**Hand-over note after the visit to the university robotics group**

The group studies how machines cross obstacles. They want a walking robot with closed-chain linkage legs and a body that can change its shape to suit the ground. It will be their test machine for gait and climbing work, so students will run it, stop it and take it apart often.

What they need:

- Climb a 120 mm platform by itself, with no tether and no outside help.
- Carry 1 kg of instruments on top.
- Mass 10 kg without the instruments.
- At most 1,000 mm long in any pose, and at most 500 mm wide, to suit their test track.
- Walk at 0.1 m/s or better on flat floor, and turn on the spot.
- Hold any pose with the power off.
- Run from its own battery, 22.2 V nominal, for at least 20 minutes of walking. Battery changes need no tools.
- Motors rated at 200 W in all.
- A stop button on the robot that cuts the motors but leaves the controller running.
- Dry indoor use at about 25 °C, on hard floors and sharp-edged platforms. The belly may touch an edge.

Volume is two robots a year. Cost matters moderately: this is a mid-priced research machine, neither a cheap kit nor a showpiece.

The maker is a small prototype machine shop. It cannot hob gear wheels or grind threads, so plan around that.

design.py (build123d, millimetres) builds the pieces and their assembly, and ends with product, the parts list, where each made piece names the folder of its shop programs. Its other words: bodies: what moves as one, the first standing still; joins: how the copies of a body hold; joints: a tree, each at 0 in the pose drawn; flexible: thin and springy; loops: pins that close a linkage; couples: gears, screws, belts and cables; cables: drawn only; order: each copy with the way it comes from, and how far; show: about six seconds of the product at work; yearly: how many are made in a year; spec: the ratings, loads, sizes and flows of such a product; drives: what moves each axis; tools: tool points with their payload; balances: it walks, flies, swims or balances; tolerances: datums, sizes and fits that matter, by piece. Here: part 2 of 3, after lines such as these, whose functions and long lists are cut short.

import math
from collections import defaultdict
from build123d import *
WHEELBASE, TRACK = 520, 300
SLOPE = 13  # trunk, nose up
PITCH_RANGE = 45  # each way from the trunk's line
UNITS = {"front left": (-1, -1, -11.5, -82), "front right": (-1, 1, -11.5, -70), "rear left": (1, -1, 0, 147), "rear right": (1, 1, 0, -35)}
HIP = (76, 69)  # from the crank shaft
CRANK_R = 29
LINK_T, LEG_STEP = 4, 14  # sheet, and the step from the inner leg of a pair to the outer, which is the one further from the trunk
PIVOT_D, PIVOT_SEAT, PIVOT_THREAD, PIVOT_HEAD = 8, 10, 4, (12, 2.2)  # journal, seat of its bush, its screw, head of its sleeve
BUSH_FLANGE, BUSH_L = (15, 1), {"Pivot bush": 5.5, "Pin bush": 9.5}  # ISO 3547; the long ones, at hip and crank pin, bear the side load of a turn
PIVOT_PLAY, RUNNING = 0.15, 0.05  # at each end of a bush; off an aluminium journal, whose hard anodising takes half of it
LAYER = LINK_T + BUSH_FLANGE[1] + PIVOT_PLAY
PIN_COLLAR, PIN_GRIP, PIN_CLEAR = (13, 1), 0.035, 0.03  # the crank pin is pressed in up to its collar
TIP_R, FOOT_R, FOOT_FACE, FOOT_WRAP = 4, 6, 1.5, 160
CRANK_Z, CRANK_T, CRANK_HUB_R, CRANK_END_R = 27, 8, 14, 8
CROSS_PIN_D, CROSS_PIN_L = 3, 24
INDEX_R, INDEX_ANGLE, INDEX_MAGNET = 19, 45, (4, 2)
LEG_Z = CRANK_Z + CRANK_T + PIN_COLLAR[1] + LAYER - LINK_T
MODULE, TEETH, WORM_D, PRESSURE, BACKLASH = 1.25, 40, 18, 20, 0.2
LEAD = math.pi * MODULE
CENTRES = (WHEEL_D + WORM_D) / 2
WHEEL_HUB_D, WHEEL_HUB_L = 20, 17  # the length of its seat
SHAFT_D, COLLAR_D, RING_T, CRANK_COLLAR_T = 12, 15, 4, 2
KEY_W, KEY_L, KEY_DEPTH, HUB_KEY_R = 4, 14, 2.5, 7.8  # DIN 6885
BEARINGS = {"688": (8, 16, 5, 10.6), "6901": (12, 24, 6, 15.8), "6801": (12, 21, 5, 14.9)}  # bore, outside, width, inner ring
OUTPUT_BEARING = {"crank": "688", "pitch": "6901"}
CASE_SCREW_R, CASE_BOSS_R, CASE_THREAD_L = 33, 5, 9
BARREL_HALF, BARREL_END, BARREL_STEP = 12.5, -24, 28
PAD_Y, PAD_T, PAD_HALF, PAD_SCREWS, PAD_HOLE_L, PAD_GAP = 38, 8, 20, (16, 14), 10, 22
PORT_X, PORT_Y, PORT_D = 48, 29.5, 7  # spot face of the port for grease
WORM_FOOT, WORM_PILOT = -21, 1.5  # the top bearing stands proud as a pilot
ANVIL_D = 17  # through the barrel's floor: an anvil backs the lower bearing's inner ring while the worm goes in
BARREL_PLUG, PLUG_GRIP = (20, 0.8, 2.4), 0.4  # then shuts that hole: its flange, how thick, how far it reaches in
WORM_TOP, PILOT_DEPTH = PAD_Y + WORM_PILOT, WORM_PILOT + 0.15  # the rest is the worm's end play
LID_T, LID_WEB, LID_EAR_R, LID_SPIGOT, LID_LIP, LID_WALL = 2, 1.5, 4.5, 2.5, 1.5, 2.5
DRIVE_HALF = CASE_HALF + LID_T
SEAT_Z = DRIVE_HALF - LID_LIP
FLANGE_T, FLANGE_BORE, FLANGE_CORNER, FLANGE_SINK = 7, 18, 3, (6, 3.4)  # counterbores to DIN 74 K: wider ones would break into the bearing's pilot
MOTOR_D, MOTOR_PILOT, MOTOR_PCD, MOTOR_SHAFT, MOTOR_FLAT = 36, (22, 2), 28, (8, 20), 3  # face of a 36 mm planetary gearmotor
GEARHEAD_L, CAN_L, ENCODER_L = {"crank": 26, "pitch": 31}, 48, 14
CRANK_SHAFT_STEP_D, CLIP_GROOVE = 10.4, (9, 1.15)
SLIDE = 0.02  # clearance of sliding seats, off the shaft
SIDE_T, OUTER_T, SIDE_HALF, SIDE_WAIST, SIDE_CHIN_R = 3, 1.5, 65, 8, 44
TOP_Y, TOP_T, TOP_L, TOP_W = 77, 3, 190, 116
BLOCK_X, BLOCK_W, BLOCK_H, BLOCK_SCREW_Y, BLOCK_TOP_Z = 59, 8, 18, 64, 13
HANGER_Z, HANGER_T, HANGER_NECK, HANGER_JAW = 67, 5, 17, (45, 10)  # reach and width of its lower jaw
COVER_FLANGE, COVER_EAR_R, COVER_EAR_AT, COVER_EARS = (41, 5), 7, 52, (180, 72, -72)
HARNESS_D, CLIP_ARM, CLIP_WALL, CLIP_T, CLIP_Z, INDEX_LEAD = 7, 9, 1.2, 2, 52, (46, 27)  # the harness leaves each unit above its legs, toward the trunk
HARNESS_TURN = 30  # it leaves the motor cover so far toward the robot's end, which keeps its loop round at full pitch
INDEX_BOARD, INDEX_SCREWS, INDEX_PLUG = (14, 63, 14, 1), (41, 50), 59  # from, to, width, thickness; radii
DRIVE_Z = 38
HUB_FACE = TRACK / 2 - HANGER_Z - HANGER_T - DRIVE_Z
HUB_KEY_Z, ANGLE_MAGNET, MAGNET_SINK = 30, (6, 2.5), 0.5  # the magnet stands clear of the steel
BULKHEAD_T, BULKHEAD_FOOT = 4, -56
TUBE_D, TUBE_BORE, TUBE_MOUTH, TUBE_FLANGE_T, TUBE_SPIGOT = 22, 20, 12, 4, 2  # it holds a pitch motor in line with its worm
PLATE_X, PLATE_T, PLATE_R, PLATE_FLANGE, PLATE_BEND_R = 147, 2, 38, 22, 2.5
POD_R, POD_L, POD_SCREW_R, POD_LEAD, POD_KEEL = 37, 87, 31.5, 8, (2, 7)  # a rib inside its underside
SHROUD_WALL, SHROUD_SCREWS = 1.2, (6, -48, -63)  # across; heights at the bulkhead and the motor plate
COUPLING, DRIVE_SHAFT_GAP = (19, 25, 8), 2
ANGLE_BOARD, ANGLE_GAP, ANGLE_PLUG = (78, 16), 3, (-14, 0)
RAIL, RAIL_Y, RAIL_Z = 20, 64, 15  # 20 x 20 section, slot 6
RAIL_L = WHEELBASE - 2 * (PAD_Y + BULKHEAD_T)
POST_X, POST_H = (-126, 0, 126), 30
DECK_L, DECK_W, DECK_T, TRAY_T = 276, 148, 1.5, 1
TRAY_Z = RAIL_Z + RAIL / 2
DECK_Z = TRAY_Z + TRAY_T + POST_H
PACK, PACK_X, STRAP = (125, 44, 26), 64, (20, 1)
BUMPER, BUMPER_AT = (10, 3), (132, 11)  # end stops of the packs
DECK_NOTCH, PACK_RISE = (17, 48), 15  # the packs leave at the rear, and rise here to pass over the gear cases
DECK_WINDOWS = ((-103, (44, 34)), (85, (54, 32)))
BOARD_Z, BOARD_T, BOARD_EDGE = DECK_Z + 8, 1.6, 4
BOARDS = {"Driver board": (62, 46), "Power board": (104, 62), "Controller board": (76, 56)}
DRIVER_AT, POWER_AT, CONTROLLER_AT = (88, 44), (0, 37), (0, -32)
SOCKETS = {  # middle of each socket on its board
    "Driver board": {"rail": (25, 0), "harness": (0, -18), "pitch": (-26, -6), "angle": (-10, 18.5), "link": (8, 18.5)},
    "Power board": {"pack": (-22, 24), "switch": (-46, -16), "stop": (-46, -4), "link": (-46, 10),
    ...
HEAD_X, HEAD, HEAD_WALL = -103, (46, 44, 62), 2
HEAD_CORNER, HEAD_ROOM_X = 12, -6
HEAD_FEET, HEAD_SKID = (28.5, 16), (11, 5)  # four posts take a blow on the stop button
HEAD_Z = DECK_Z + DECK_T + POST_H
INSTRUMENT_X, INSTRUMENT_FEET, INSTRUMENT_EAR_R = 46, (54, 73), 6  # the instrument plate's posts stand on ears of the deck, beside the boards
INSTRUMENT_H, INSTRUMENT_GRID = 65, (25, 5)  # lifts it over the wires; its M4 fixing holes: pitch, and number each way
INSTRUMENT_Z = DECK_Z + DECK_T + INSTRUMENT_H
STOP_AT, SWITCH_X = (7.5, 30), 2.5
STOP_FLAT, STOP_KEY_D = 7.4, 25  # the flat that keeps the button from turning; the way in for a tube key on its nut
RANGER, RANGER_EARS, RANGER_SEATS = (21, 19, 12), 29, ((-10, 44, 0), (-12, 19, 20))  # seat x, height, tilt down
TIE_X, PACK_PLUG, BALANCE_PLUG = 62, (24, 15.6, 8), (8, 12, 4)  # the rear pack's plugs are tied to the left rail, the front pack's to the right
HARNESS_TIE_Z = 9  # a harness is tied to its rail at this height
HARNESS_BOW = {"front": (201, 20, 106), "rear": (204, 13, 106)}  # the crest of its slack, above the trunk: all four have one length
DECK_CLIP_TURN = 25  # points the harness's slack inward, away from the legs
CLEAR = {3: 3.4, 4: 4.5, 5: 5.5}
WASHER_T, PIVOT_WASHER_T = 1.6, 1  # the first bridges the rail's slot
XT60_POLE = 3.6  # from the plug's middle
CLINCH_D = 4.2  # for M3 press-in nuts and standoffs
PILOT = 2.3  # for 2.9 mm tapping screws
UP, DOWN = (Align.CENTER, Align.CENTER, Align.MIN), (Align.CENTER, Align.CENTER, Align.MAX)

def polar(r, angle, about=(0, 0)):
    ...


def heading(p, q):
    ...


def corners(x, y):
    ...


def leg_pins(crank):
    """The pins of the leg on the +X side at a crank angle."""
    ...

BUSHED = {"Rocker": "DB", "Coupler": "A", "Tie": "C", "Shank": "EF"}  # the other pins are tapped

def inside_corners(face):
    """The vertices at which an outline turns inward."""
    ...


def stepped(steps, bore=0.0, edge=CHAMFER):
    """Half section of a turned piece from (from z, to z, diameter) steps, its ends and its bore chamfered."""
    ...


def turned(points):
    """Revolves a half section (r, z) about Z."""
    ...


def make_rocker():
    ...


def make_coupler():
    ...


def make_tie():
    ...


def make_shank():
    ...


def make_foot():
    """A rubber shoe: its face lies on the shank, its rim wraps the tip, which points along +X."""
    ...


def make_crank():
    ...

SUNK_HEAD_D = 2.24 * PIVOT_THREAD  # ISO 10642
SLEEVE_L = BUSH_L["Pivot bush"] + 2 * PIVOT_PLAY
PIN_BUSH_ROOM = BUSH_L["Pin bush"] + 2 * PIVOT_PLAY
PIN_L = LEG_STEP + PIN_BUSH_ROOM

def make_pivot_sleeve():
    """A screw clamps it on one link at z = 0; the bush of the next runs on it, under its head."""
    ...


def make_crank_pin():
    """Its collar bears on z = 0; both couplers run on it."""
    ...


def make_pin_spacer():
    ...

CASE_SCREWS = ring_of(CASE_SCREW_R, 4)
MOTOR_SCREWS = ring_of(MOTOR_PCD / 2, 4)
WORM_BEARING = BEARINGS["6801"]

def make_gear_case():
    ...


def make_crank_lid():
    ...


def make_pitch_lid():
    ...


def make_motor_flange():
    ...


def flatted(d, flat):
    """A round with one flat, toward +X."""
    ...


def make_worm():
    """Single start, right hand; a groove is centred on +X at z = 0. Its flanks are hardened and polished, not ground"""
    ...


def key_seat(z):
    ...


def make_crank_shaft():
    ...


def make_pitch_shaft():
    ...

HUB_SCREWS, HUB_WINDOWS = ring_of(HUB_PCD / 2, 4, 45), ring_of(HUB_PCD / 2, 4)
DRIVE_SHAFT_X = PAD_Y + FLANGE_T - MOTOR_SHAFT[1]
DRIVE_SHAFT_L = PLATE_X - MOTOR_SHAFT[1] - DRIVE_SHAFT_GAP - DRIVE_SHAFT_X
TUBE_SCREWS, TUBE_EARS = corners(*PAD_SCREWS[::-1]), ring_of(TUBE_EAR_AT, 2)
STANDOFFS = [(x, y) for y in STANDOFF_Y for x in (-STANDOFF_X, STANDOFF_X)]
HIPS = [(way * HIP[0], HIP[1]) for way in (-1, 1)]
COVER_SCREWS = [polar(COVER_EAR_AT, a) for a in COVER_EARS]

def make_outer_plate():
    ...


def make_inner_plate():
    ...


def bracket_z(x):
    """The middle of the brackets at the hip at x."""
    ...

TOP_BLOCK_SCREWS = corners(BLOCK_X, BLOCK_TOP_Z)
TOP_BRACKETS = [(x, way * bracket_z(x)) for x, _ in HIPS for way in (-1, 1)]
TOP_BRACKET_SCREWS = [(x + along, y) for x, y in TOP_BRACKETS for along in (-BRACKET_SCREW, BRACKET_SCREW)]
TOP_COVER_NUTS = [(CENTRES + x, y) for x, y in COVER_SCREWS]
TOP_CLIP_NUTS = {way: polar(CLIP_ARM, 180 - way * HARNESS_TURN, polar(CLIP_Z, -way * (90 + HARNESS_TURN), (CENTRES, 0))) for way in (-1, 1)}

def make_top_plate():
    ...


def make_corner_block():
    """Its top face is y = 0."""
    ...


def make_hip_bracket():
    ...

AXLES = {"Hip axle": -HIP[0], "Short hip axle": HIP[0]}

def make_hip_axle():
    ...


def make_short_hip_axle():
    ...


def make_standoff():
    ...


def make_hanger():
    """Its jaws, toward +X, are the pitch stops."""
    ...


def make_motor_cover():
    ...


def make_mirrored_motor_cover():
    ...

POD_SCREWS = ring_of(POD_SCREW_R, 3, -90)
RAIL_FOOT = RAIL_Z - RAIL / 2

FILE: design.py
# ---- Trunk
POST_AT = [(x, way * RAIL_Y) for x in POST_X for way in (-1, 1)]
RAIL_CORE, RAIL_THREAD = 4.2, 14
RAIL_SLOT = [(10, 3.1), (8.2, 3.1), (8.2, 5.5), (6.6, 5.5), (3.9, 2.8)]  # half a slot, from the mouth to the floor


def rail_section():
    side = [(10, -9.5), *[(a, -b) for a, b in RAIL_SLOT], *RAIL_SLOT[::-1], (10, 9.5)]
    return [p for a, b in ((1, 0), (0, 1), (-1, 0), (0, -1)) for p in [(x * a - y * b, x * b + y * a) for x, y in side]]


def make_rail():
    with BuildPart() as rail:
        with BuildSketch(Plane.YZ):
            Polygon(rail_section(), align=None)
            Circle(RAIL_CORE / 2, mode=Mode.SUBTRACT)
        extrude(amount=RAIL_L / 2, both=True)
        with Locations([(x, 0) for x in POST_X]):
            Hole(CLEAR[4] / 2)
        with Locations(Plane.YZ.offset(-RAIL_L / 2), Plane.YZ.offset(RAIL_L / 2)):
            Cylinder(2.5, 2 * RAIL_THREAD, mode=Mode.SUBTRACT)
    return rail.part


def make_battery_tray():
    spine = PACK[1] / 2
    with BuildPart() as tray:
        with BuildSketch():
            RectangleRounded(DECK_L, DECK_W, 5)
            with Locations(corners(PACK_X, (spine + RAIL_Y - RAIL / 2) / 2)):
                RectangleRounded(104, RAIL_Y - RAIL / 2 - spine, 5, mode=Mode.SUBTRACT)
            with Locations(corners(PACK_X, 0)[:2]), Locations((-32, 0), (32, 0)):
                RectangleRounded(36, 26, 5, mode=Mode.SUBTRACT)
        extrude(amount=TRAY_T)
        with Locations(POST_AT):
            Hole(CLEAR[4] / 2)
    return tray.part


BOARD_AT = {**{unit: ("Driver board", Pos(end * DRIVER_AT[0], side * DRIVER_AT[1]) * Rot(0, 0, 90 + 90 * side)) for unit, (end, side, _, _) in UNITS.items()},
            "power": ("Power board", Pos(POWER_AT)), "controller": ("Controller board", Pos(CONTROLLER_AT))}
HEAD_POSTS = [(HEAD_X + x, y) for x, y in corners(*HEAD_FEET)]
INSTRUMENT_POSTS = [(INSTRUMENT_X + x, y) for x, y in corners(*INSTRUMENT_FEET)]


def board_holes(name):
    return corners(*(size / 2 - BOARD_EDGE for size in BOARDS[name]))


def make_deck():
    with BuildPart() as deck:
        with BuildSketch() as outline:
            RectangleRounded(DECK_L, DECK_W, 5)
            with Locations(INSTRUMENT_POSTS):
                Circle(INSTRUMENT_EAR_R)
            fillet(inside_corners(outline.face()), 2)
            with Locations((DECK_L / 2, 0)):
                RectangleRounded(2 * DECK_NOTCH[0], DECK_NOTCH[1], 2, mode=Mode.SUBTRACT)
            for x, window in DECK_WINDOWS:
                with Locations((x, 0)):
                    RectangleRounded(*window, 6, mode=Mode.SUBTRACT)
            for name, place in BOARD_AT.values():
                with Locations(place):
                    RectangleRounded(BOARDS[name][0] - 12, BOARDS[name][1] - 18, 6, mode=Mode.SUBTRACT)
                    with Locations(board_holes(name)):
                        Circle(CLINCH_D / 2, mode=Mode.SUBTRACT)
        extrude(amount=DECK_T)
        with Locations(*POST_AT, *HEAD_POSTS, *INSTRUMENT_POSTS):
            Hole(CLEAR[4] / 2)
    return deck.part


def make_instrument_plate():
    (x, y), (pitch, count) = INSTRUMENT_FEET, INSTRUMENT_GRID
    with BuildPart() as plate:
        with BuildSketch():
            RectangleRounded(2 * (x + INSTRUMENT_EAR_R), 2 * (y + INSTRUMENT_EAR_R), INSTRUMENT_EAR_R)
        extrude(amount=DECK_T)
        with Locations(corners(x, y)):
            Hole(CLEAR[4] / 2)
        with GridLocations(pitch, pitch, count, count):
            Hole(CLEAR[4] / 2)
    return plate.part


def ranger_seat(x, z, tilt):
    """A range sensor's seat in the head: Z is its line of sight, X across."""
    return Pos(x, 0, z) * Rot(0, -90 - tilt, 0) * Rot(0, 0, 90)


def make_head():
    """Carries the stop button, the main switch and both range sensors."""
    length, width, high = HEAD
    with BuildPart() as head:
        Box(length, width, high, align=UP)
        fillet(head.edges().filter_by(Axis.Y).group_by(Axis.Z)[-1], HEAD_CORNER)
        fillet(head.edges().filter_by(Axis.Y, reverse=True).filter_by(lambda e: e.center().Z > 0.1), 1.5)
        with BuildSketch(Plane.XZ) as room:
            Polygon((HEAD_ROOM_X, 0), (length / 2 - HEAD_WALL, 0), (length / 2 - HEAD_WALL, high - HEAD_WALL), (HEAD_ROOM_X, high - HEAD_WALL), align=None)
            fillet(room.vertices().group_by(Axis.Y)[-1].sort_by(Axis.X)[-1], HEAD_CORNER - HEAD_WALL)
        extrude(amount=width / 2 - HEAD_WALL, both=True, mode=Mode.SUBTRACT)
        for seat in RANGER_SEATS:
            with Locations(ranger_seat(*seat)):
                Box(width - 2 * HEAD_WALL - 1, RANGER[1] + 1, 17, align=UP, mode=Mode.SUBTRACT)
                Cylinder(3.5, 12, align=DOWN, mode=Mode.SUBTRACT)
                with Locations((-RANGER_EARS / 2, 0), (RANGER_EARS / 2, 0)):
                    Cylinder(3, 8, align=DOWN)
                    Cylinder(PILOT / 2, 12, align=DOWN, mode=Mode.SUBTRACT)
        with BuildSketch(Plane.XZ), Locations(STOP_AT):  # 16 mm panel hole
            add(flatted(16.3, STOP_FLAT + 0.15))
        extrude(amount=width, mode=Mode.SUBTRACT)
        with Locations(Plane.XZ.offset(width / 2 - HEAD_WALL)), Locations(STOP_AT):
            Cylinder(STOP_KEY_D / 2, width, align=DOWN, mode=Mode.SUBTRACT)
        with Locations((SWITCH_X, 0, high)):  # 19 x 13 rocker cut-out
            Box(13.1, 19.4, 8, mode=Mode.SUBTRACT)
        with Locations(Plane.YZ), Locations((0, high - 15)):  # leads of the stop button and the switch
            Cylinder(7, length, align=UP, mode=Mode.SUBTRACT)
        with BuildSketch(), Locations([(0, way * (width - HEAD_SKID[0]) / 2) for way in (-1, 1)]):
            SlotCenterToCenter(2 * HEAD_FEET[0], HEAD_SKID[0])
        extrude(amount=HEAD_SKID[1])
        with Locations(corners(*HEAD_FEET)):
            Hole(CLEAR[4] / 2)
    return head.part


def make_board(name):
    with BuildPart() as board:
        with BuildSketch():
            RectangleRounded(*BOARDS[name], 2)
        extrude(amount=BOARD_T)
        with Locations(board_holes(name)):
            Hole(1.6)
    return board.part


def make_driver_board():
    return make_board("Driver board")


def make_power_board():
    return make_board("Power board")


def make_controller_board():
    return make_board("Controller board")


def make_angle_board():
    with BuildPart() as board:
        with BuildSketch():
            RectangleRounded(*ANGLE_BOARD, 2)
        extrude(amount=BOARD_T)
        with Locations((-CASE_SCREW_R, 0), (CASE_SCREW_R, 0)):
            Hole(2.15)
    return board.part


def make_index_board():
    """Its origin is the crank axis."""
    start, end, width, thick = INDEX_BOARD
    with BuildPart() as board:
        with BuildSketch(), Locations(((start + end) / 2, 0)):
            RectangleRounded(end - start, width, 2)
        extrude(amount=thick)
        with Locations([(r, 0) for r in INDEX_SCREWS]):
            Hole(1.6)
    return board.part


# ---- Bought parts
SCREW_HEADS = {"cap": {3: (5.5, 3, 2.5), 4: (7, 4, 3)}, "button": {3: (5.7, 1.65, 2), 4: (7.6, 2.2, 2.5), 5: (9.5, 2.75, 3)}, "pan": {2.9: (5.6, 2.4, 2)}}


def make_screw(kind, d, length):
    across, high, key = SCREW_HEADS[kind][d]
    crown = across / 2 - 0.25 if kind == "cap" else key * 0.65
    with BuildPart() as screw:
        add(turned([(0, -length), (d / 2 - 0.35, -length), (d / 2, 0.35 - length), (d / 2, 0), (across / 2, 0),
                    (across / 2, high - 0.25 if kind == "cap" else 0.3 * high), (crown, high), (0, high)]))
        with BuildSketch(Plane.XY.offset(high)):
            RegularPolygon(key / 2, 6, major_radius=False)
        extrude(amount=-0.55 * high, mode=Mode.SUBTRACT)
    return screw.part


def make_shoulder_screw(d, length, thread, thread_l, head, high, key):
    """The shoulder bears on z = 0."""
    with BuildPart() as screw:
        add(turned([(0, -thread_l), (thread / 2 - 0.35, -thread_l), (thread / 2, 0.35 - thread_l), (thread / 2, 0), (d / 2 - 0.01, 0), (d / 2 - 0.01, length),
                    (head / 2, length), (head / 2, length + high - 0.3), (head / 2 - 0.3, length + high), (0, length + high)]))
        with BuildSketch(Plane.XY.offset(length + high)):
            RegularPolygon(key / 2, 6, major_radius=False)
        extrude(amount=-0.6 * high, mode=Mode.SUBTRACT)
    return screw.part


def make_sunk_screw(d, length):
    """The top of its head is z = 0."""
    with BuildPart() as screw:
        add(turned([(0, -length), (d / 2 - 0.35, -length), (d / 2, 0.35 - length), (d / 2, (d - SUNK_HEAD_D) / 2), (SUNK_HEAD_D / 2, 0), (0, 0)]))
        with BuildSketch():
            RegularPolygon(1.25, 6, major_radius=False)
        extrude(amount=-1.5, mode=Mode.SUBTRACT)
    return screw.part


def make_bush(name):
    """Its flange bears on z = 0."""
    (flange, thick), r, seat = BUSH_FLANGE, PIVOT_D / 2 + 0.01, PIVOT_SEAT / 2 + 0.02
    end = BUSH_L[name] - thick
    return turned([(r, -thick), (flange / 2, -thick), (flange / 2, 0), (seat, 0), (seat, end - 0.4), (seat - 0.2, end), (r, end)])


def make_tube(bore, d, length):
    return turned([(bore / 2, 0), (d / 2, 0), (d / 2, length), (bore / 2, length)])


def make_bearing_ring(size, inner):
    bore, outside, width, ring = BEARINGS[size]
    return make_tube(bore, ring, width) if inner else make_tube(ring + 0.5, outside, width)


def make_set_screw(length):
    return turned([(0, -length), (1.5, -length), (2, 0.5 - length), (2, 0), (0, 0)])


def make_bumper():
    across, high = BUMPER
    return turned([(0, -high), (0.42 * across, -high), (across / 2, 0), (0, 0)])


def make_barrel_plug():
    """Its flange bears on z = 0."""
    flange, thick, reach = BARREL_PLUG
    return turned(stepped([(-thick, 0, flange), (0, reach, ANVIL_D + PLUG_GRIP)]))


def make_broaching_nut():
    r = CLINCH_D / 2 + 0.02
    return turned([(1.5, -1.5), (r, -1.5), (r, 0), (2.8, 0), (2.8, 1.5), (1.5, 1.5)])


def make_e_clip():
    with BuildPart() as clip:
        add(make_tube(CLIP_GROOVE[0], 18.5, 1.1))
        Box(10, 7.6, 4, align=(Align.MIN, Align.CENTER, Align.CENTER), mode=Mode.SUBTRACT)
    return clip.part


def make_key():
    with BuildPart() as key:
        extrude(key_seat(0), KEY_W)
    return key.part


def make_gearmotor(kind):
    """The face is z = 0 and the shaft points to +Z."""
    r, head = MOTOR_D / 2, -GEARHEAD_L[kind]
    back = head - CAN_L
    tail = [(r - 1.5, back), (r - 1.5, back - ENCODER_L), (0, back - ENCODER_L)] if kind == "crank" else [(6.5, back), (6.5, back - 3), (0, back - 3)]
    with BuildPart() as motor:
        add(turned([(0, -6), (4.05, -6), (4.05, MOTOR_PILOT[1]), (MOTOR_PILOT[0] / 2, MOTOR_PILOT[1]), (MOTOR_PILOT[0] / 2, 0), (r, 0), (r, head),
                    (r - 1, head), (r - 0.1, head - 1), (r - 0.1, back), *tail]))
        with Locations(MOTOR_SCREWS):
            Cylinder(1.5, 7, align=DOWN, mode=Mode.SUBTRACT)
        if kind == "pitch":
            with Locations((-3, 12, back), (3, 12, back)):  # terminals
                Box(0.6, 3, 4, align=DOWN)
    return motor.part


def make_motor_shaft():
    with BuildPart() as shaft:
        add(turned(stepped([(-5.9, MOTOR_SHAFT[1], MOTOR_SHAFT[0] - SLIDE)])))
        with Locations((MOTOR_FLAT, 0, MOTOR_SHAFT[1])):
            Box(MOTOR_FLAT, 10, 30, align=(Align.MIN, Align.CENTER, Align.CENTER), mode=Mode.SUBTRACT)
    return shaft.part


def make_coupling():
    d, length, screw = COUPLING
    with BuildPart() as coupling:
        add(turned(stepped([(-length / 2, -3, d), (-3, 3, d - 1), (3, length / 2, d)], MOTOR_SHAFT[0] + SLIDE)))
        with Locations(Plane.YZ), Locations((0, -screw), (0, screw)):
            Cylinder(2, d, align=UP, mode=Mode.SUBTRACT)
    return coupling.part


def make_cable_clip():
    """P-clip: the screw is on Z, the harness runs along X."""
    r = HARNESS_D / 2 + CLIP_WALL
    with BuildPart() as clip:
        with BuildSketch(Plane.YZ):
            with Locations((-CLIP_ARM, r)):
                Circle(r)
            with Locations((4.5, 0)):
                Rectangle(CLIP_ARM + 4.5, CLIP_T, align=(Align.MAX, Align.MIN))
            with Locations((-CLIP_ARM, r)):
                Circle(HARNESS_D / 2, mode=Mode.SUBTRACT)
        extrude(amount=4.5, both=True)
        Hole(2.1)
    return clip.part


def make_pack():
    with BuildPart() as pack:
        Box(*PACK, align=UP)
        fillet(pack.edges(), 2)
    return pack.part


def make_strap():
    with BuildPart() as strap:
        with BuildSketch(Plane.YZ), Locations((0, (PACK[2] - TRAY_T) / 2)):
            RectangleRounded(PACK[1] + 2 * STRAP[1], PACK[2] + TRAY_T + 2 * STRAP[1], STRAP[1])
            Rectangle(PACK[1], PACK[2] + TRAY_T, mode=Mode.SUBTRACT)
        extrude(amount=STRAP[0] / 2, both=True)
    return strap.part


def make_stop_button():
    """The panel's face is z = 0."""
    with BuildPart() as button:
        add(turned([(0, 0), (10, 0), (10, 3), (6, 3), (6, 9), (11, 9), (11.5, 13), (9, 16), (0, 17)]))
        extrude(flatted(16, STOP_FLAT), -28)
    return button.part


def make_stop_nut():
    with BuildPart() as nut:
        with BuildSketch():
            RegularPolygon(9, 8, major_radius=False, rotation=22.5)
        extrude(amount=3)
        Hole(8)
    return nut.part


def make_rocker_switch():
    with BuildPart() as switch:
        Box(21, 15, 2, align=UP)
        Box(16.6, 10, 4.5, align=UP)
        Box(19, 12.7, 11, align=DOWN)
        Box(7.8, 4.8, 17, align=DOWN)
        with BuildSketch(Plane.XZ):  # its two barbs
            Polygon((-10.1, -HEAD_WALL - 0.05), (-9.5, -7), (9.5, -7), (10.1, -HEAD_WALL - 0.05), align=None)
        extrude(amount=2, both=True)
    return switch.part


def make_range_sensor():
    with BuildPart() as sensor:
        Box(*RANGER, align=UP)
        with BuildSketch():
            SlotCenterToCenter(RANGER_EARS, 7)
        extrude(amount=2)
        with Locations((-RANGER_EARS / 2, 0), (RANGER_EARS / 2, 0)):
            Hole(1.6)
        with Locations((-5, 0, RANGER[2]), (5, 0, RANGER[2])):
            Cylinder(4, 1, align=DOWN, mode=Mode.SUBTRACT)
    return sensor.part


def make_series_plug():
    """A mated XT60 pair, lying on z = 0."""
    with BuildPart() as plug:
        Box(*PACK_PLUG, align=UP)
        chamfer(plug.edges().filter_by(Axis.X).group_by(Axis.Y)[-1], 2.5)
    return plug.part


def make_balance_plug():
    with BuildPart() as plug:
        Box(*BALANCE_PLUG, align=UP)
    return plug.part


def harness_at(plugs):
    """Where a harness is tied, out from the rail's axis and up: under the pack's plug, if there is one."""
    return (RAIL + HARNESS_D) / 2, -(PACK_PLUG[1] + HARNESS_D) / 2 if plugs else HARNESS_TIE_Z - RAIL_Z


def make_tie_band(plugs):
    """Round the rail, the tray's edge, the harness and, if it has them, a pack's two plugs."""
    half, thick, (out, up) = RAIL / 2, 0.8, harness_at(plugs)
    top, (_, wide, high), (_, long, deep) = half + TRAY_T, BALANCE_PLUG, PACK_PLUG
    harness = lambda first: [polar(HARNESS_D / 2 + 0.4, first + 45 * k, (-out, up)) for k in range(3)]
    over = [(wide / 2, top + high), (-wide / 2, top + high), (-half, top + 1), (-half - deep, long / 2), (-half - deep, -long / 2), *harness(202.5)]
    grip = [(half, -half), (half, top), *(over if plugs else [(-half, top), *harness(157.5), (-half, -half)])]
    with BuildPart() as tie:
        with BuildSketch(Plane.YZ):
            Polygon(grip, align=None)
            offset(amount=thick, kind=Kind.INTERSECTION)
            Polygon(grip, align=None, mode=Mode.SUBTRACT)
        extrude(amount=1.5, both=True)
    return tie.part


# ---- Where every copy stands, what it moves with, and the order in which it goes on
PLACES, BODIES = defaultdict(list), {"trunk": []}
JOINS, JOINTS, LOOPS, COUPLES, DRIVES, ORDER, CABLES = [], [], [], [], [], [], []
X, Y, Z, OVER, ABOUT = Vector(1, 0, 0), Vector(0, 1, 0), Vector(0, 0, 1), Rot(180, 0, 0), Rot(0, 180, 0)
UPRIGHT, ALONG_X, ALONG_Y = Rot(90, 0, 0), Rot(0, 90, 0), Rot(-90, 0, 0)


def point(frame, at=(0, 0, 0)):
    return [round(v, 4) for v in (frame * Pos(*at)).position]


def direction(frame, way):
    return [round(v, 6) for v in ((frame * Pos(*way)).position - frame.position).normalized()]


def put(piece, place, body="trunk"):
    PLACES[piece].append(place)
    BODIES.setdefault(body, []).append(name := f"{piece}-{len(PLACES[piece])}")
    return name


def step(copies, frame=None, way=Z, travel=30, **more):
    copies = [copies] if isinstance(copies, str) else list(copies)
    return {"put": copies, **({"from": direction(frame, way), "travel": travel} if frame else {}), **more}


def group(name, *steps):
    ORDER.append({"group": name, "steps": list(steps)})
    return "@" + name


def screws(piece, frame, spots, body="trunk", travel=20):
    """A step that drives screws along -Z of a frame."""
    return step([put(piece, frame * Pos(*at), body) for at in spots], frame, Z, travel)


def fast(copy, to, how="press"):
    JOINS.append([copy, to, how])
    return copy


def hinge(name, on, moves, frame, axis, **more):
    JOINTS.append({"name": name, "type": "hinge", "on": on, "moves": moves, "at": point(frame), "axis": axis, **more})


def end_frame(end, side=0, pitch=0):
    """On a pitch axis: X toward the trunk's middle, Y up."""
    return Pos(end * WHEELBASE / 2, side * TRACK / 2) * Rot(0, pitch, 0) * Rot(0, 0, 90 + 90 * end) * UPRIGHT


def halves(frame, end, crank):
    """Each side of a unit: Z outward, with the angle of its crank."""
    angle = crank if end < 0 else -crank
    return {1: (frame, angle), -1: (frame * ABOUT, -angle)}


def lowest_foot():
    feet = [(Rot(0, SLOPE, 0) * frame * Pos(way * x, y)).position.Z for end, side, pitch, crank in UNITS.values()
            for frame, angle in halves(end_frame(end, side, pitch), end, crank).values() for way in (1, -1) for x, y in [leg_pins(angle if way > 0 else 180 - angle)["G"]]]
    return min(feet) - FOOT_R


TRUNK = Pos(0, 0, -lowest_foot()) * Rot(0, SLOPE, 0)
LEFT = [0, -1, 0]  # a crank that turns about this walks forward; a unit that turns about it dips its nose


def bearing(name, frame, turning, fixed, shaft):
    return [fast(put(f"{name} inner ring", frame, turning), shaft), put(f"{name} outer ring", frame, fixed)]


def worm_drive(name, kind, case_at, shaft_at, fixed, turning, motor_x):
    """Case, wheel, shaft, lids and worm. Gives their steps, the worm's frame, the outer faces of the lids, the shaft and the motor's two parts."""
    title, spinning = kind.capitalize(), f"{name} worm"
    wheel_x = (case_at.inverse() * shaft_at * Pos(1, 0)).position - (case_at.inverse() * shaft_at).position
    axis = case_at * Pos(CENTRES, 0) * ALONG_Y
    worm_at = axis * Rot(0, 0, 180 - TEETH * heading((0, 0), tuple(wheel_x)))
    faces = {way: case_at * Rot(90 - 90 * way, 0, 0) * Pos(0, 0, DRIVE_HALF) for way in (1, -1)}
    case, worm = put("Gear case", case_at, fixed), put("Worm", worm_at, spinning)
    motor = [put(f"{title} motor", axis * Pos(0, 0, motor_x) * OVER * Rot(0, 0, 0 if kind == "crank" else 90), fixed),
             put(f"{title} motor shaft", worm_at * Pos(0, 0, motor_x) * OVER, spinning)]
    lower, upper = (bearing("Worm bearing", axis * Pos(0, 0, z), spinning, fixed, worm) for z in (WORM_FOOT, WORM_TOP - WORM_BEARING[2]))
    worm_group = group(spinning, step(worm), step(upper, axis, Z, 12))

    shaft, wheel = put(f"{title} shaft", shaft_at, turning), put(f"{title} wheel", shaft_at, turning)
    if kind == "crank":
        keeper = [step(fast(put("E clip", shaft_at * Pos(0, 0, -WHEEL_HUB_L / 2 - CLIP_GROOVE[1] + 0.025), turning), shaft, "snap"), shaft_at, -X, 20)]
    else:
        magnet = fast(put("Angle magnet", shaft_at * Pos(0, 0, MAGNET_SINK - SEAT_Z - ANGLE_MAGNET[1]), turning), shaft, "glue")
        keeper = [step(put("Shaft ring", shaft_at * Pos(0, 0, -WHEEL_HUB_L / 2 - RING_T), turning), shaft_at, -Z, 15), step(magnet, shaft_at, -Z, 10)]
    seat = Pos(0, 0, -LID_LIP - BEARINGS[OUTPUT_BEARING[kind]][2])
    shaft_group = group(f"{name} shaft", step(shaft), step(put("Key", shaft_at, turning), shaft_at, X, 10), step(wheel, shaft_at, -Z, 50), *keeper,
                        *[step(bearing(f"{title} bearing", face * seat, turning, fixed, shaft), face, Z, 35) for face in faces.values()])

    steps = [step(case), step(lower, axis, Z, 70), step(shaft_group, shaft_at, Z, 60),
             *[step(put(f"{title} lid", face * OVER, fixed), face, Z, 40) for face in faces.values()],
             step(worm_group, axis, Z, 70, lead=LEAD, at=point(axis)),
             step(fast(put("Barrel plug", axis * Pos(0, 0, BARREL_END), fixed), case), axis, -Z, 10),
             screws("Grease plug", case_at * Pos(PORT_X + 0.6, PORT_Y) * ALONG_X, [(0, 0)], fixed, 15)]
    if kind == "crank":
        flange_at = axis * Pos(0, 0, PAD_Y)
        mounted = group(f"{name} motor", step(motor), step(put("Motor flange", flange_at, fixed), axis, -Z),
                        screws("Screw M3x8", flange_at * Pos(0, 0, FLANGE_SINK[1]) * OVER, MOTOR_SCREWS, fixed))
        steps += [step(mounted, axis), screws("Screw M3x14", flange_at * Pos(0, 0, FLANGE_T), corners(*PAD_SCREWS), fixed)]

    sense = round(Vector(direction(case_at, Z)).dot(Vector(LEFT)))
    hinge(spinning, fixed, spinning, axis, direction(axis, Z))
    COUPLES.append({"follows": spinning, "drive": name, "ratio": -TEETH * sense, "between": [worm, wheel]})
    return steps, worm_at, faces, shaft, motor


def pin_end(at, body):
    """The washer and the screw that keep the links on a hip axle or a crank pin."""
    return [screws("Pivot washer", at, [(0, 0)], body, 10), screws("Button screw M4x8", at, [(0, 0, PIVOT_WASHER_T)], body, 15)]


def leg(name, unit, crank_body, half, crank, way, outer):
    """One Watt-I leg, at +X or -X of a side of a unit. Gives the steps that hang it."""
    pins, base = leg_pins(crank if way > 0 else 180 - crank), LEG_Z + outer * LEG_STEP
    at = lambda pin, layer: half * Pos(way * pins[pin][0], pins[pin][1], base + layer * LAYER)
    body = lambda link: f"{name} {link.lower()}"
    groups = {}
    for link, origin, toward, layer in (("Coupler", "A", "B", 0), ("Rocker", "D", "B", 1), ("Tie", "C", "F", 1), ("Shank", "F", "E", 2)):
        face_up = Pos() if way > 0 else Pos(0, 0, LINK_T) * ABOUT
        copy = put(link, at(origin, layer) * face_up * Rot(0, 0, heading(pins[origin], pins[toward])), body(link))
        bushes = [fast(put("Pin bush" if pin in "AD" else "Pivot bush", at(pin, layer), body(link)), copy) for pin in BUSHED[link]]
        steps = [step(copy), step(bushes, half, -Z, 15)]
        if link == "Shank":
            tip = heading([(e + f) / 2 for e, f in zip(pins["E"], pins["F"])], pins["G"])
            shoe = at("G", layer) * Pos(0, 0, LINK_T) * Rot(0, 0, tip if way > 0 else 180 - tip)
            steps += [step(put("Foot", shoe, body(link)), half, Z, 10), screws("Foot screw", shoe, [(0, 0)], body(link), 10)]
        groups[link] = group(body(link), *steps)

    def pivots(*rows):
        return [step([put(piece, at(pin, layer) * Pos(0, 0, LINK_T + z), body(link)) for pin, layer, link in rows], half, Z, 15)
                for piece, z in (("Pivot sleeve", 0), ("Pivot screw", SLEEVE_L + PIVOT_HEAD[1]))]

    whole = group(name, step(groups["Coupler"]), step(groups["Rocker"], half, Z, 10), step(groups["Tie"], half, Z, 10),
                  *pivots(("B", 0, "Coupler"), ("C", 0, "Coupler")), step(groups["Shank"], half, Z, 10), *pivots(("E", 1, "Rocker"), ("F", 1, "Tie")))
    hinge(f"{name} hip", unit, body("Rocker"), at("D", 1), LEFT)
    hinge(f"{name} knee", body("Rocker"), body("Coupler"), at("B", 1), LEFT)
    hinge(f"{name} hock", body("Rocker"), body("Shank"), at("E", 2), LEFT)
    hinge(f"{name} tie pin", body("Coupler"), body("Tie"), at("C", 1), LEFT)
    LOOPS.append({"between": [body("Coupler"), crank_body], "at": point(at("A", 0)), "axis": LEFT})
    LOOPS.append({"between": [body("Shank"), body("Tie")], "at": point(at("F", 2)), "axis": LEFT})
    return [step(whole, half, Z, 50), *pin_end(at("D", 0) * Pos(0, 0, LINK_T + PIN_BUSH_ROOM), unit)]


def cable(d, colour, *through):
    """through: (body, frame, point, direction)."""
    CABLES.append({"d": d, "finish": f"{colour} plastic", "through": [[body, point(frame, at), direction(frame, way)] for body, frame, at, way in through]})


def socket(board, name, across=0, along=0):
    """The mouth of a socket, in the trunk's frame."""
    piece, place = BOARD_AT[board]
    x, y = SOCKETS[piece][name]
    return (place * Pos(x + along, y + across, BOARD_Z + BOARD_T + 1)).position


def on_trunk(at, way):
    return ("trunk", TRUNK, tuple(at), tuple(way))


def deck_clip(end, side):
    """The harness's clip, under the screw of a corner post."""
    return TRUNK * Pos(end * POST_X[-1], side * RAIL_Y, DECK_Z + DECK_T) * Rot(0, 0, 90 + 90 * side - end * side * DECK_CLIP_TURN)


def harness(unit, frame):
    """From a unit's motor and index board to its driver. It crosses above the legs, and all its slack lies between the rails."""
    end, side, _, _ = UNITS[unit]
    inner, bend, eye = -end * side, 3 * HARNESS_D, HARNESS_D / 2 + CLIP_WALL
    clip_y, motor_top = TOP_Y + TOP_T + eye, PAD_Y + FLANGE_T + GEARHEAD_L["crank"] + CAN_L + ENCODER_L / 2
    beside, (out, up), plug = (MOTOR_D + HARNESS_D) / 2, harness_at(inner > 0), socket(unit, "harness")
    on_unit = lambda x, y, z, way: (unit, frame, (x, y, inner * z), (way[0], way[1], inner * way[2]))
    turned_out = frame * Pos(CENTRES, 0) * Rot(0, -inner * HARNESS_TURN, 0)
    by_motor = lambda x, y, z, way: (unit, turned_out, (x, y, inner * z), (way.X, way.Y, inner * way.Z))
    quarter = lambda x, y, z, way: on_trunk((end * x, side * y, z), (end * way[0], side * way[1], way[2]))
    riser, wide, crest = TIE_X - bend - 12, RAIL_Y + out + PACK_PLUG[2], plug.Z + 12
    low = RAIL_Z + up
    cable(HARNESS_D, "black", by_motor(0, motor_top, beside, -Y), by_motor(0, clip_y + bend, beside, -Y),
          by_motor(0, clip_y, beside + bend, Z), by_motor(0, clip_y, TOP_W / 2, Z), quarter(*HARNESS_BOW["front" if end < 0 else "rear"], (-1, 0, -0.1)),
          *[("trunk", deck_clip(end, side), (along * inner, -CLIP_ARM, eye), -X * inner) for along in (12, -6)],
          quarter(101, wide, 36, (-0.35, 0, -1)), quarter(TIE_X + 20, wide - 2, low + 4, (-1, -0.35, -0.5)), quarter(TIE_X, RAIL_Y + out, low, (-1, 0, 0)),
          quarter(TIE_X - 20, wide - 2, low + 4, (-1, 0.35, 0.5)), quarter(riser, wide, low + bend + 6, (0, 0, 1)), quarter(riser, wide, crest, (0, 0, 1)),
          quarter((riser + DRIVER_AT[0]) / 2, (wide + abs(plug.Y)) / 2, crest + 26, (1, -0.4, 0)), on_trunk((plug.X, plug.Y, crest), -Z), on_trunk(plug, -Z))
    cable(2, "black", on_unit(*polar(INDEX_PLUG + 2, INDEX_ANGLE), DRIVE_HALF + SIDE_T + 2.6, (1, 1, 0)),
          *[on_unit(INDEX_LEAD[0], TOP_Y + along, INDEX_LEAD[1], (0, 1, 0)) for along in (-8, 8)], by_motor(4, motor_top - 8, beside, Vector(-0.5, 1, -0.2)))

def leg_unit(unit):
    """A unit's frame, walking drive, cranks and legs. Gives its group."""
    end, side, pitch, crank = UNITS[unit]
    frame, inner, name = TRUNK * end_frame(end, side, pitch), -end * side, f"{unit} crank"
    sides = halves(frame, end, crank)
    hinge(name, unit, name, frame, LEFT)
    steps, _, faces, shaft, motor = worm_drive(name, "crank", frame, frame * Rot(0, 0, sides[1][1]), unit, name, PAD_Y + FLANGE_T)
    # 48 mN m rated and 72 at the driver's limit, through 3.7:1 at 90 % and 40:1 at 48 %; the speed is that on 22.2 V.
    DRIVES.append({"joint": name, "by": motor, "rated": 3.1, "peak": 4.6, "speed": 210})
    outward = lambda way, z: frame * Pos(0, 0, way * z) * (Pos() if way > 0 else OVER)
    mirrored = lambda way, spots: [(x, way * y) for x, y in spots]
    plate_at = lambda way, t: frame * Pos(0, 0, way * (DRIVE_HALF + t / 2) - t / 2)
    skin, outside = DRIVE_HALF + SIDE_T, outward(-inner, DRIVE_HALF + OUTER_T)
    block_ends = [(-BLOCK_X, BLOCK_SCREW_Y), (BLOCK_X, BLOCK_SCREW_Y)]

    index_at = outward(inner, skin) * Rot(0, 0, inner * INDEX_ANGLE)
    inner_plate = group(f"{unit} inner plate", step(put("Inner plate", plate_at(inner, SIDE_T), unit)),
                        step([put("Standoff", outward(inner, skin) * Pos(at), unit) for at in mirrored(inner, STANDOFFS)], outward(inner, 0), Z, 10),
                        screws("Button screw M4x12", outward(-inner, -DRIVE_HALF), mirrored(-inner, STANDOFFS), unit),
                        step(put("Index board", index_at, unit), index_at, Z, 10),
                        screws("Button screw M3x4", index_at * Pos(0, 0, INDEX_BOARD[3]), [(r, 0) for r in INDEX_SCREWS], unit, 10))
    under = frame * Pos(0, TOP_Y) * ALONG_Y
    top, plate = under * Pos(0, 0, TOP_T), put("Top plate", under, unit)
    nuts = [fast(put("Broaching nut", under * Pos(at) * OVER, unit), plate) for at in (*TOP_COVER_NUTS, TOP_CLIP_NUTS[inner])]
    top_plate, clip_at = group(f"{unit} top plate", step(plate), step(nuts, under, -Z, 10)), top * Pos(TOP_CLIP_NUTS[inner]) * Rot(0, 0, 90 - inner * HARNESS_TURN)
    axles = [put(piece, frame * Pos(x, HIP[1]), unit) for piece, x in AXLES.items()]
    brackets = [step([put("Hip bracket", frame * Pos(x, y, way * bracket_z(x)), unit) for x, y in HIPS], frame, Z * way, 30) for way in sides]
    steps += [step(put("Outer plate", plate_at(-inner, OUTER_T), unit), outward(-inner, 0)), screws("Button screw M4x10", outside, CASE_SCREWS, unit),
              step([put("Corner block", frame * Pos(x, TOP_Y), unit) for x, _ in block_ends], frame, Y, 25),
              screws("Button screw M4x10", outside, mirrored(-inner, block_ends), unit),
              step(axles, outward(inner, 0), Z, 60), step(inner_plate, outward(inner, 0), Z, 55),
              screws("Button screw M4x12", outward(inner, skin), CASE_SCREWS + mirrored(inner, block_ends), unit),
              step(top_plate, frame, Y, 80), screws("Button screw M4x8", top, TOP_BLOCK_SCREWS, unit), *brackets,
              screws("Bright screw M3x8", top, TOP_BRACKET_SCREWS, unit), screws("Set screw M4x4", under * Pos(0, 0, -RUNNING / 2), TOP_BRACKETS, unit, 15),
              step(put("Motor cover" if inner > 0 else "Mirrored motor cover", top * Pos(CENTRES, 0), unit), top, Z, 70),
              screws("Bright screw M3x10", top * Pos(CENTRES, 0, COVER_FLANGE[1]), COVER_SCREWS, unit),
              step(put("Cable clip", clip_at, unit), top, Z, 15), screws("Screw M3x8", clip_at, [(0, 0, CLIP_T)], unit)]

    for way, (half, angle) in sides.items():
        crank_at, where = half * Rot(0, 0, angle) * Pos(0, 0, CRANK_Z), f"{unit} {'inner' if way == inner else 'outer'}"
        arm, pin_at = put("Crank", crank_at, name), crank_at * Pos(CRANK_R, 0, CRANK_T)
        fitted = [step(arm), step(fast(put("Crank pin", pin_at, name), arm), half, Z, 15)]
        if way == inner:
            fitted.append(step(fast(put("Index magnet", crank_at * Pos(INDEX_R, 0), name), arm, "glue"), half, -Z, 10))
        pin = fast(put("Cross pin", crank_at * Pos(0, CROSS_PIN_L / 2, CRANK_T / 2) * UPRIGHT, name), arm)
        JOINS.append([pin, shaft, "press"])
        label = lambda reach: f"{where} {'fore' if Vector(direction(half, X)).X * reach < 0 else 'aft'}"
        steps += [step(group(f"{where} crank", *fitted), half, Z, 15), step(pin, crank_at, Y, 30), *leg(label(way), unit, name, half, angle, way, False),
                  step(put("Pin spacer", pin_at * Pos(0, 0, PIN_COLLAR[1] + PIN_BUSH_ROOM), name), half, Z, 20),
                  *leg(label(-way), unit, name, half, angle, -way, True), *pin_end(pin_at * Pos(0, 0, PIN_COLLAR[1] + PIN_L), name)]
    harness(unit, frame)
    return group(unit, *steps)


def pitch_module(end):
    """Two pitch drives on a bulkhead, with their motors. Gives its group, the steps for its shroud, and those that mount the units."""
    frame, title = TRUNK * end_frame(end), "front" if end < 0 else "rear"
    bulkhead_at, plate_at = frame * Pos(PAD_Y, 0) * ALONG_X, frame * Pos(PLATE_X, 0) * ALONG_X
    steps, covers, mounts = [step(put("Bulkhead", bulkhead_at))], [], []
    for unit, (unit_end, side, pitch, _) in UNITS.items():
        if unit_end != end:
            continue
        name, way, unit_at = f"{unit} pitch", end * side, TRUNK * end_frame(end, side, pitch)
        case_at, spinning = frame * Pos(0, 0, way * DRIVE_Z) * Rot(0, 0, -90), f"{name} worm"
        shaft_at = unit_at * (Pos() if way > 0 else ABOUT) * Pos(0, 0, DRIVE_Z - TRACK / 2)
        hinge(name, "trunk", unit, shaft_at, LEFT, range=[pitch - PITCH_RANGE, pitch + PITCH_RANGE])
        drive, worm_at, faces, shaft, motor = worm_drive(name, "pitch", case_at, shaft_at, "trunk", unit, PLATE_X)
        # 43 mN m rated and 63 at the driver's limit, through 14:1 at 81 % and 40:1 at 44 %; at 4 degrees of lead the worm holds without power.
        DRIVES.append({"joint": name, "by": motor, "rated": 8.5, "peak": 12.5, "speed": 42})
        upright, level, inner = CASE_SCREWS[0::2], CASE_SCREWS[1::2], faces[-way]
        board_at = inner * Pos(0, 0, ANGLE_GAP + BOARD_T) * ABOUT
        drive += [screws("Button screw M4x8", faces[way], CASE_SCREWS), screws("Button screw M4x8", inner, level),
                  step([put("Board spacer", inner * Pos(at)) for at in upright], inner, Z, 10), step(put("Angle board", board_at), inner, Z, 10),
                  screws("Button screw M4x12", board_at * OVER, upright)]
        tube_at, pod = (at * Pos(-way * DRIVE_Z, -CENTRES) for at in (bulkhead_at * Pos(0, 0, BULKHEAD_T), plate_at))
        coupling_at = worm_at * Pos(0, 0, DRIVE_SHAFT_X + DRIVE_SHAFT_L + DRIVE_SHAFT_GAP / 2)
        tube = group(f"{name} motor", step(motor), step(put("Coupling", coupling_at, spinning), frame, -X, 20),
                     step(put("Drive shaft", worm_at * Pos(0, 0, DRIVE_SHAFT_X), spinning), frame, -X, 20),
                     screws("Set screw M4x5", coupling_at * Pos(MOTOR_FLAT + 5, 0) * ALONG_X, [(-COUPLING[2], 0), (COUPLING[2], 0)], spinning, 10),
                     step(put("Shaft tube", tube_at), frame, -X, 130),
                     screws("Screw M3x8", pod * Pos(0, 0, -TUBE_FLANGE_T) * OVER, MOTOR_SCREWS, travel=135))
        steps += [step(group(name, *drive), frame, -X, 20), step(tube, frame, X, 30),
                  screws("Screw M3x16", tube_at * Pos(0, 0, TUBE_FLANGE_T), TUBE_SCREWS)]
        covers += [screws("Button screw M3x6", pod * Pos(0, 0, PLATE_T), TUBE_EARS), step(put("Pitch cover", pod * Pos(0, 0, PLATE_T)), frame, X, 95),
                   screws("Tapping screw 9.5", pod * ABOUT, POD_SCREWS)]

        hanger_at = shaft_at * Pos(0, 0, HUB_FACE) * (Pos() if way > 0 else Pos(0, 0, HANGER_T) * ABOUT)
        hub = group(f"{unit} hanger", step(put("Pitch hub", shaft_at, unit)), step(put("Hanger", hanger_at, unit), shaft_at, Z, 10),
                    screws("Button screw M4x10", shaft_at * Pos(0, 0, HUB_FACE + HANGER_T), HUB_SCREWS, unit))
        mounts += [step(put("Shaft ring", shaft_at * Pos(0, 0, SEAT_Z), unit), shaft_at), step(put("Key", shaft_at * Pos(0, 0, HUB_KEY_Z), unit), shaft_at, X, 8),
                   step(hub, shaft_at), step(put("End washer", shaft_at * Pos(0, 0, HUB_FACE), unit), shaft_at, Z, 10),
                   screws("Button screw M5x12", shaft_at, [(0, 0, HUB_FACE + 1.2)], unit), step(leg_unit(unit), shaft_at, Z, 40),
                   screws("Button screw M4x12", shaft_at * Pos(0, 0, HUB_FACE) * ABOUT, STANDOFFS, unit)]

        pod_x, plug = end * (WHEELBASE / 2 - PLATE_X - PLATE_T - POD_L + POD_LEAD), socket(unit, "pitch")
        loop_x = end * 45
        for colour, pole in (("red", -1.25), ("black", 1.25)):
            y, x = side * DRIVE_Z + pole, loop_x + pole
            cable(1.6, colour, on_trunk((pod_x, y + pole, 13 - CENTRES), Z), on_trunk((pod_x, y, RAIL_FOOT), Z), on_trunk((pod_x, y, TRAY_Z + 5), Z),
                  on_trunk((x, side * (DECK_W / 2 - 4), DECK_Z - 12), (end * 0.3, side, 0)), on_trunk((x + end * 6, side * (DECK_W / 2 + 5), DECK_Z + 4), Z),
                  on_trunk(((x + plug.X) / 2, side * 73, plug.Z + 20), (plug.X - x, plug.Y - side * 77, 0)), on_trunk(plug + Y * pole, -Z))
        plug = socket(unit, "angle")
        rise = [((243, 8, -29), (-1, 0, 0)), ((215, 8, -27), (-1, 0.1, 0.3)), ((186, 26, 24), (-0.3, 0.1, 1))]
        bow = [((168, 27, 70), (-1, 0, 1.4)), ((128, 29, 105), (-1, 0, 0.5)), ((94, 28, 114), (-1, 0, -0.3))] if (end, side) == (1, -1) else \
              [((166, 27, 58), (-1, 0, 1)), (((abs(plug.X) + DECK_L / 2) / 2, 27, plug.Z + 16), (-1, 0, 0))]
        cable(3, "white", ("trunk", board_at * OVER, (ANGLE_PLUG[0] - 3, ANGLE_PLUG[1], 2), (-1, 0, 0.4)),
              *[on_trunk((end * x, side * y, z), (end * a, side * b, c)) for (x, y, z), (a, b, c) in rise + bow], on_trunk(plug, -Z))
    module = group(f"{title} module", *steps, step(put("Motor plate", plate_at), frame, X, 110), *covers)
    across, front, back = SHROUD_SCREWS
    shroud = [step(put("Shroud", bulkhead_at * Pos(0, 0, BULKHEAD_T + 0.2)), frame, -Y, 80),
              screws("Tapping screw 13", bulkhead_at * ABOUT, [(-across, front), (across, front)]),
              screws("Tapping screw 9.5", plate_at * Pos(0, 0, PLATE_T), [(-across, back), (across, back)])]
    return [step(module, frame, -X, 220), screws("Button screw M5x16", bulkhead_at * ABOUT, [(-RAIL_Y, RAIL_Z), (RAIL_Y, RAIL_Z)])], shroud, mounts


def arch(d, colour, a, b, high, spare=0):
    """A loose wire from one socket to another; its spare length lies in a loop beyond the second."""
    run = Vector(b.X - a.X, b.Y - a.Y, 0)
    loop = [on_trunk(b + Vector(spare, 0, 22), -Z), on_trunk(b + Vector(spare * 0.6, -6, 12), -X), on_trunk(b + Vector(6, -3, 22), -X)] if spare else []
    cable(d, colour, on_trunk(a, Z), on_trunk(((a.X + b.X) / 2, (a.Y + b.Y) / 2, high), run), *loop, on_trunk(b, -Z))


def electrics():
    """The deck with its boards and the head. Gives their steps."""
    deck_at = TRUNK * Pos(0, 0, DECK_Z)
    deck = put("Deck", deck_at)
    steps = [step(deck), step([fast(put("Board standoff", deck_at * place * Pos(at)), deck) for piece, place in BOARD_AT.values() for at in board_holes(piece)], TRUNK, -Z, 12),
             step([put("Deck post", deck_at * Pos(x, y, DECK_T)) for x, y in HEAD_POSTS], TRUNK, Z, 10),
             step([put("Instrument post", deck_at * Pos(x, y, DECK_T)) for x, y in INSTRUMENT_POSTS], TRUNK, Z, 10),
             screws("Button screw M4x8", deck_at * OVER, HEAD_POSTS + INSTRUMENT_POSTS)]
    steps = [step(group("deck", *steps), TRUNK), screws("Button screw M4x8", deck_at * Pos(0, 0, DECK_T), [at for at in POST_AT if not at[0]]),
             step([put("Cable clip", deck_clip(end, side)) for end, side, _, _ in UNITS.values()], TRUNK, Z, 10),
             screws("Button screw M4x10", deck_at * Pos(0, 0, DECK_T + CLIP_T), [at for at in POST_AT if at[0]])]
    for piece, place in BOARD_AT.values():
        board_at = TRUNK * Pos(0, 0, BOARD_Z) * place
        steps += [step(put(piece, board_at), TRUNK, Z, 15), screws("Button screw M3x6", board_at * Pos(0, 0, BOARD_T), board_holes(piece))]
    head_at = TRUNK * Pos(HEAD_X, 0, HEAD_Z)
    head, panel = put("Head", head_at), head_at * Pos(STOP_AT[0], -HEAD[1] / 2, STOP_AT[1]) * UPRIGHT
    fitted = [step(head), step(put("Stop button", panel), panel, Z, 35), step(put("Stop nut", panel * Pos(0, 0, -HEAD_WALL - 3)), panel, -Z, 50)]
    fitted.append(step(fast(put("Main switch", head_at * Pos(SWITCH_X, 0, HEAD[2]) * Rot(0, 0, 90)), head, "snap"), TRUNK, Z, 25))
    for seat in RANGER_SEATS:
        seat_at = head_at * ranger_seat(*seat)
        fitted += [step(put("Range sensor", seat_at), seat_at, Z, 25), screws("Tapping screw 9.5", seat_at * Pos(0, 0, 2), [(-RANGER_EARS / 2, 0), (RANGER_EARS / 2, 0)])]
    steps += [step(group("head", *fitted), TRUNK, Z, 15), screws("Button screw M4x12", TRUNK * Pos(0, 0, HEAD_Z + HEAD_SKID[1]), HEAD_POSTS)]

    for k, unit in enumerate(UNITS):
        for colour, pole in (("red", -2.5), ("black", 2.5)):
            arch(2.6, colour, socket("power", unit, along=pole), socket(unit, "rail", across=pole), 92 + 3 * k + pole, (32 + pole) * (unit == "rear left"))
        arch(2.6, ("yellow", "white", "white", "orange")[k], socket("controller", unit), socket(unit, "link"), (88, 80, 110, 96)[k])
    arch(2.6, "orange", socket("power", "link"), socket("controller", "link"), 100)
    rear, window = HEAD_X + HEAD[0] / 2, HEAD_Z + HEAD[2] - 15
    for pole in (-1.25, 1.25):
        cable(2.2, "yellow", on_trunk((HEAD_X + STOP_AT[0] + 2 * pole, 6, HEAD_Z + STOP_AT[1] + 2), (0.3, 0.3, 1)), on_trunk((rear, pole, window - 3), (1, 0, 0.5)),
              on_trunk((rear + 19, pole, window - 10), -Z), on_trunk((rear + 21, 12 + pole, HEAD_Z + 9), (0.6, 0.6, -1)), on_trunk(socket("power", "stop", across=pole), -Z))
        cable(2.2, "red", on_trunk((HEAD_X + SWITCH_X + 2.4, 2 * pole, window + 1), X), on_trunk((rear, 2 * pole, window + 3), X), on_trunk((rear + 10, 2 * pole + 6, window - 18), -Z),
              on_trunk((rear + 26, pole + 14, HEAD_Z + 8), (1, 0.3, -0.4)), on_trunk(socket("power", "switch", across=pole), -Z))
    for name, (x, z, _), y, colour in (("ahead", RANGER_SEATS[0], -8, "white"), ("down", RANGER_SEATS[1], -4, "yellow")):
        plug = socket("controller", name)
        behind = [on_trunk((HEAD_X + 1, 9, HEAD_Z + z - 5), (0, 0.6, -1)), on_trunk((HEAD_X + 2, 10, HEAD_Z + 18), (0, -0.5, -1))] if z > STOP_AT[1] else []
        cable(2.2, colour, on_trunk((HEAD_X + x, 0, HEAD_Z + z), X), *behind, on_trunk((HEAD_X + 6, y, HEAD_Z + 4), -Z), on_trunk((HEAD_X + 24, y, HEAD_Z - 7), X),
              on_trunk((plug.X - 14, plug.Y - 2, 94), X), on_trunk(plug, -Z))
    return steps


def packs(tray, rails):
    """Both packs slide in from the rear, over the bumpers. Gives their steps, and those of the ties on the rails."""
    tray_top, steps = TRUNK * Pos(0, 0, TRAY_Z + TRAY_T), []
    lift, notch = BUMPER[1] + 0.3, DECK_L / 2 - DECK_NOTCH[0] + 2
    for end, level in ((-1, PACK_X + 6), (1, 0)):
        pack, strap = (put(piece, tray_top * Pos(end * PACK_X, 0)) for piece in ("Battery pack", "Pack strap"))
        JOINS.extend([[strap, pack, "tie"], [strap, tray, "tie"]])
        moves = [(X, level), (Z, lift), (X, notch + PACK[0] / 2 - end * PACK_X - level), (Z, PACK_RISE - lift), (X, RAIL_L / 2)]
        steps += [step(pack, path=[[far * v for v in direction(TRUNK, way)] for way, far in moves if far]), step(strap, in_place="tied")]
    for end, side, _, _ in UNITS.values():
        rail_at = TRUNK * Pos(end * TIE_X, side * RAIL_Y, RAIL_Z) * Rot(0, 0, 90 + 90 * side)
        plugs = [] if end == side else [put("Series plug", rail_at * Pos(0, -RAIL / 2) * UPRIGHT), put("Balance plug", rail_at * Pos(0, 0, RAIL / 2 + TRAY_T))]
        tie = put("Cable tie" if plugs else "Harness tie", rail_at)
        JOINS.extend([tie, other, "tie"] for other in (rails[side], *plugs))
        steps += [*[step(plug, rail_at, -Y, 25) for plug in plugs], step(tie, in_place="tied")]

    lead_z, flank, out, mouth = TRAY_Z + TRAY_T + PACK[2] / 2, PACK[1] / 2, RAIL_Y + (RAIL + PACK_PLUG[2]) / 2, PACK_PLUG[0] / 2
    near = lambda end, x, y, z, way: on_trunk((end * x, -end * y, z), (end * way[0], -end * way[1], way[2]))
    plus, minus = RAIL_Z + XT60_POLE, RAIL_Z - XT60_POLE
    for end in (-1, 1):
        for colour, z, x in (("#d8908c", minus, 117), ("black", plus, 110)):
            cable(3.4, colour, near(end, x, flank, lead_z, (0, 1, 0)), near(end, x, out - 16, lead_z + 4, (0, 1, 0)), near(end, x, out, z + 12, (-0.3, 0, -1)),
                  near(end, x - 18, out, z - 1, (-1, 0, 0)), near(end, TIE_X + mouth, out, z, (-1, 0, 0)))
        cable(2.4, "white", near(end, 100, flank, lead_z - 6, (0, 1, 0)), near(end, 96, RAIL_Y - 16, lead_z - 7, (-0.4, 1, 0)),
              near(end, TIE_X + BALANCE_PLUG[0] / 2, RAIL_Y, TRAY_Z + TRAY_T + BALANCE_PLUG[2] / 2, (-1, 0, 0)))
    start = lambda end, z: near(end, TIE_X - mouth, out, z, (-1, 0, 0))
    high, low = (socket("power", "pack", along=way * XT60_POLE) for way in (1, -1))
    cable(3.4, "#34383c", start(1, minus), near(1, 38, out - 1, -3, (0.2, 0, -1)), near(1, 57, out + 3, -30, (0.3, 0, -1)), near(1, 46, out + 3, -47, (-1, 0, 0)),
          near(1, 30, out + 3, -30, (-0.25, 0, 1)), near(1, 22, out + 2, RAIL_Z + 6, (-0.1, 0, 1)), near(1, 19, out + 2, BOARD_Z, (-0.1, 0, 1)),
          on_trunk((4, -20, BOARD_Z + 40), (-0.2, 1, 0)), on_trunk(high + Vector(2, -16, 32), (-0.1, 1, -0.3)), on_trunk(high, -Z))
    cable(3.4, "#34383c", start(1, plus), near(1, 32, out - 1, 6, (-0.6, 0, -1)), near(1, 15, RAIL_Y, -6, (-0.3, -1, 0.1)), on_trunk((0, 0, RAIL_FOOT), (-0.2, 1, 0)),
          near(-1, 15, RAIL_Y, -6, (0.3, 1, -0.1)), near(-1, 32, out - 1, 2, (0.8, 0, 1)), near(-1, TIE_X - mouth, out, minus, (1, 0, 0)))
    cable(3.4, "black", start(-1, plus), on_trunk((low.X, out, lead_z + 4), (0.2, 0.1, 1)), on_trunk((low.X + 3, out + 6, low.Z + 10), Z),
          on_trunk((low.X + 1, low.Y + 12, low.Z + 22), -Y), on_trunk(low, -Z))
    return steps


def robot():
    rails = {side: put("Rail", TRUNK * Pos(0, side * RAIL_Y, RAIL_Z)) for side in (-1, 1)}
    (front, front_shroud, front_units), (rear, rear_shroud, rear_units) = pitch_module(-1), pitch_module(1)
    tray, tray_top = put("Battery tray", TRUNK * Pos(0, 0, TRAY_Z)), TRUNK * Pos(0, 0, TRAY_Z + TRAY_T)
    bumpers = [fast(put("Bumper", tray_top * Pos(at) * OVER), tray, "glue") for at in corners(*BUMPER_AT)]
    ORDER.extend([step(rails.values()), *front, *rear, step(tray, TRUNK), step(bumpers, TRUNK, Z, 10),
                  step([put("Deck post", tray_top * Pos(at)) for at in POST_AT], TRUNK, Z, 10),
                  screws("Screw M4x30", TRUNK * Pos(0, 0, RAIL_FOOT - PLATE_T) * OVER, [at for at in POST_AT if at[0]], travel=35),
                  screws("Rail washer", TRUNK * Pos(0, 0, RAIL_FOOT) * OVER, [at for at in POST_AT if not at[0]]),
                  screws("Screw M4x30", TRUNK * Pos(0, 0, RAIL_FOOT - WASHER_T) * OVER, [at for at in POST_AT if not at[0]], travel=35),
                  *front_shroud, *rear_shroud, *electrics(), *front_units, *rear_units,
                  step(put("Instrument plate", TRUNK * Pos(INSTRUMENT_X, 0, INSTRUMENT_Z)), TRUNK),
                  screws("Button screw M4x8", TRUNK * Pos(0, 0, INSTRUMENT_Z + DECK_T), INSTRUMENT_POSTS), *packs(tray, rails)])


robot()


def copies(piece, shape):
    return [place * shape for place in PLACES[piece]]


if __name__ == "__main__":
    assembly = Compound(children=[
        *copies("Rocker", make_rocker()),  # Rocker
        *copies("Coupler", make_coupler()),  # Coupler
        *copies("Tie", make_tie()),  # Tie
        *copies("Shank", make_shank()),  # Shank
        *copies("Foot", make_foot()),  # Foot
        *copies("Crank", make_crank()),  # Crank
        *copies("Crank pin", make_crank_pin()),  # Crank pin
        *copies("Pivot sleeve", make_pivot_sleeve()),  # Pivot sleeve
        *copies("Pin spacer", make_pin_spacer()),  # Pin spacer
        *copies("Crank shaft", make_crank_shaft()),  # Crank shaft
        *copies("Crank lid", make_crank_lid()),  # Crank lid
        *copies("Gear case", make_gear_case()),  # Gear case
        *copies("Worm", make_worm()),  # Worm
        *copies("Motor flange", make_motor_flange()),  # Motor flange
        *copies("Outer plate", make_outer_plate()),  # Outer plate
        *copies("Inner plate", make_inner_plate()),  # Inner plate
        *copies("Top plate", make_top_plate()),  # Top plate
        *copies("Corner block", make_corner_block()),  # Corner block
        *copies("Hip bracket", make_hip_bracket()),  # Hip bracket
        *copies("Hip axle", make_hip_axle()),  # Hip axle
        *copies("Short hip axle", make_short_hip_axle()),  # Short hip axle
        *copies("Standoff", make_standoff()),  # Standoff
        *copies("Hanger", make_hanger()),  # Hanger
        *copies("Motor cover", make_motor_cover()),  # Motor cover
        *copies("Mirrored motor cover", make_mirrored_motor_cover()),  # Mirrored motor cover
        *copies("Pitch shaft", make_pitch_shaft()),  # Pitch shaft
        *copies("Pitch lid", make_pitch_lid()),  # Pitch lid
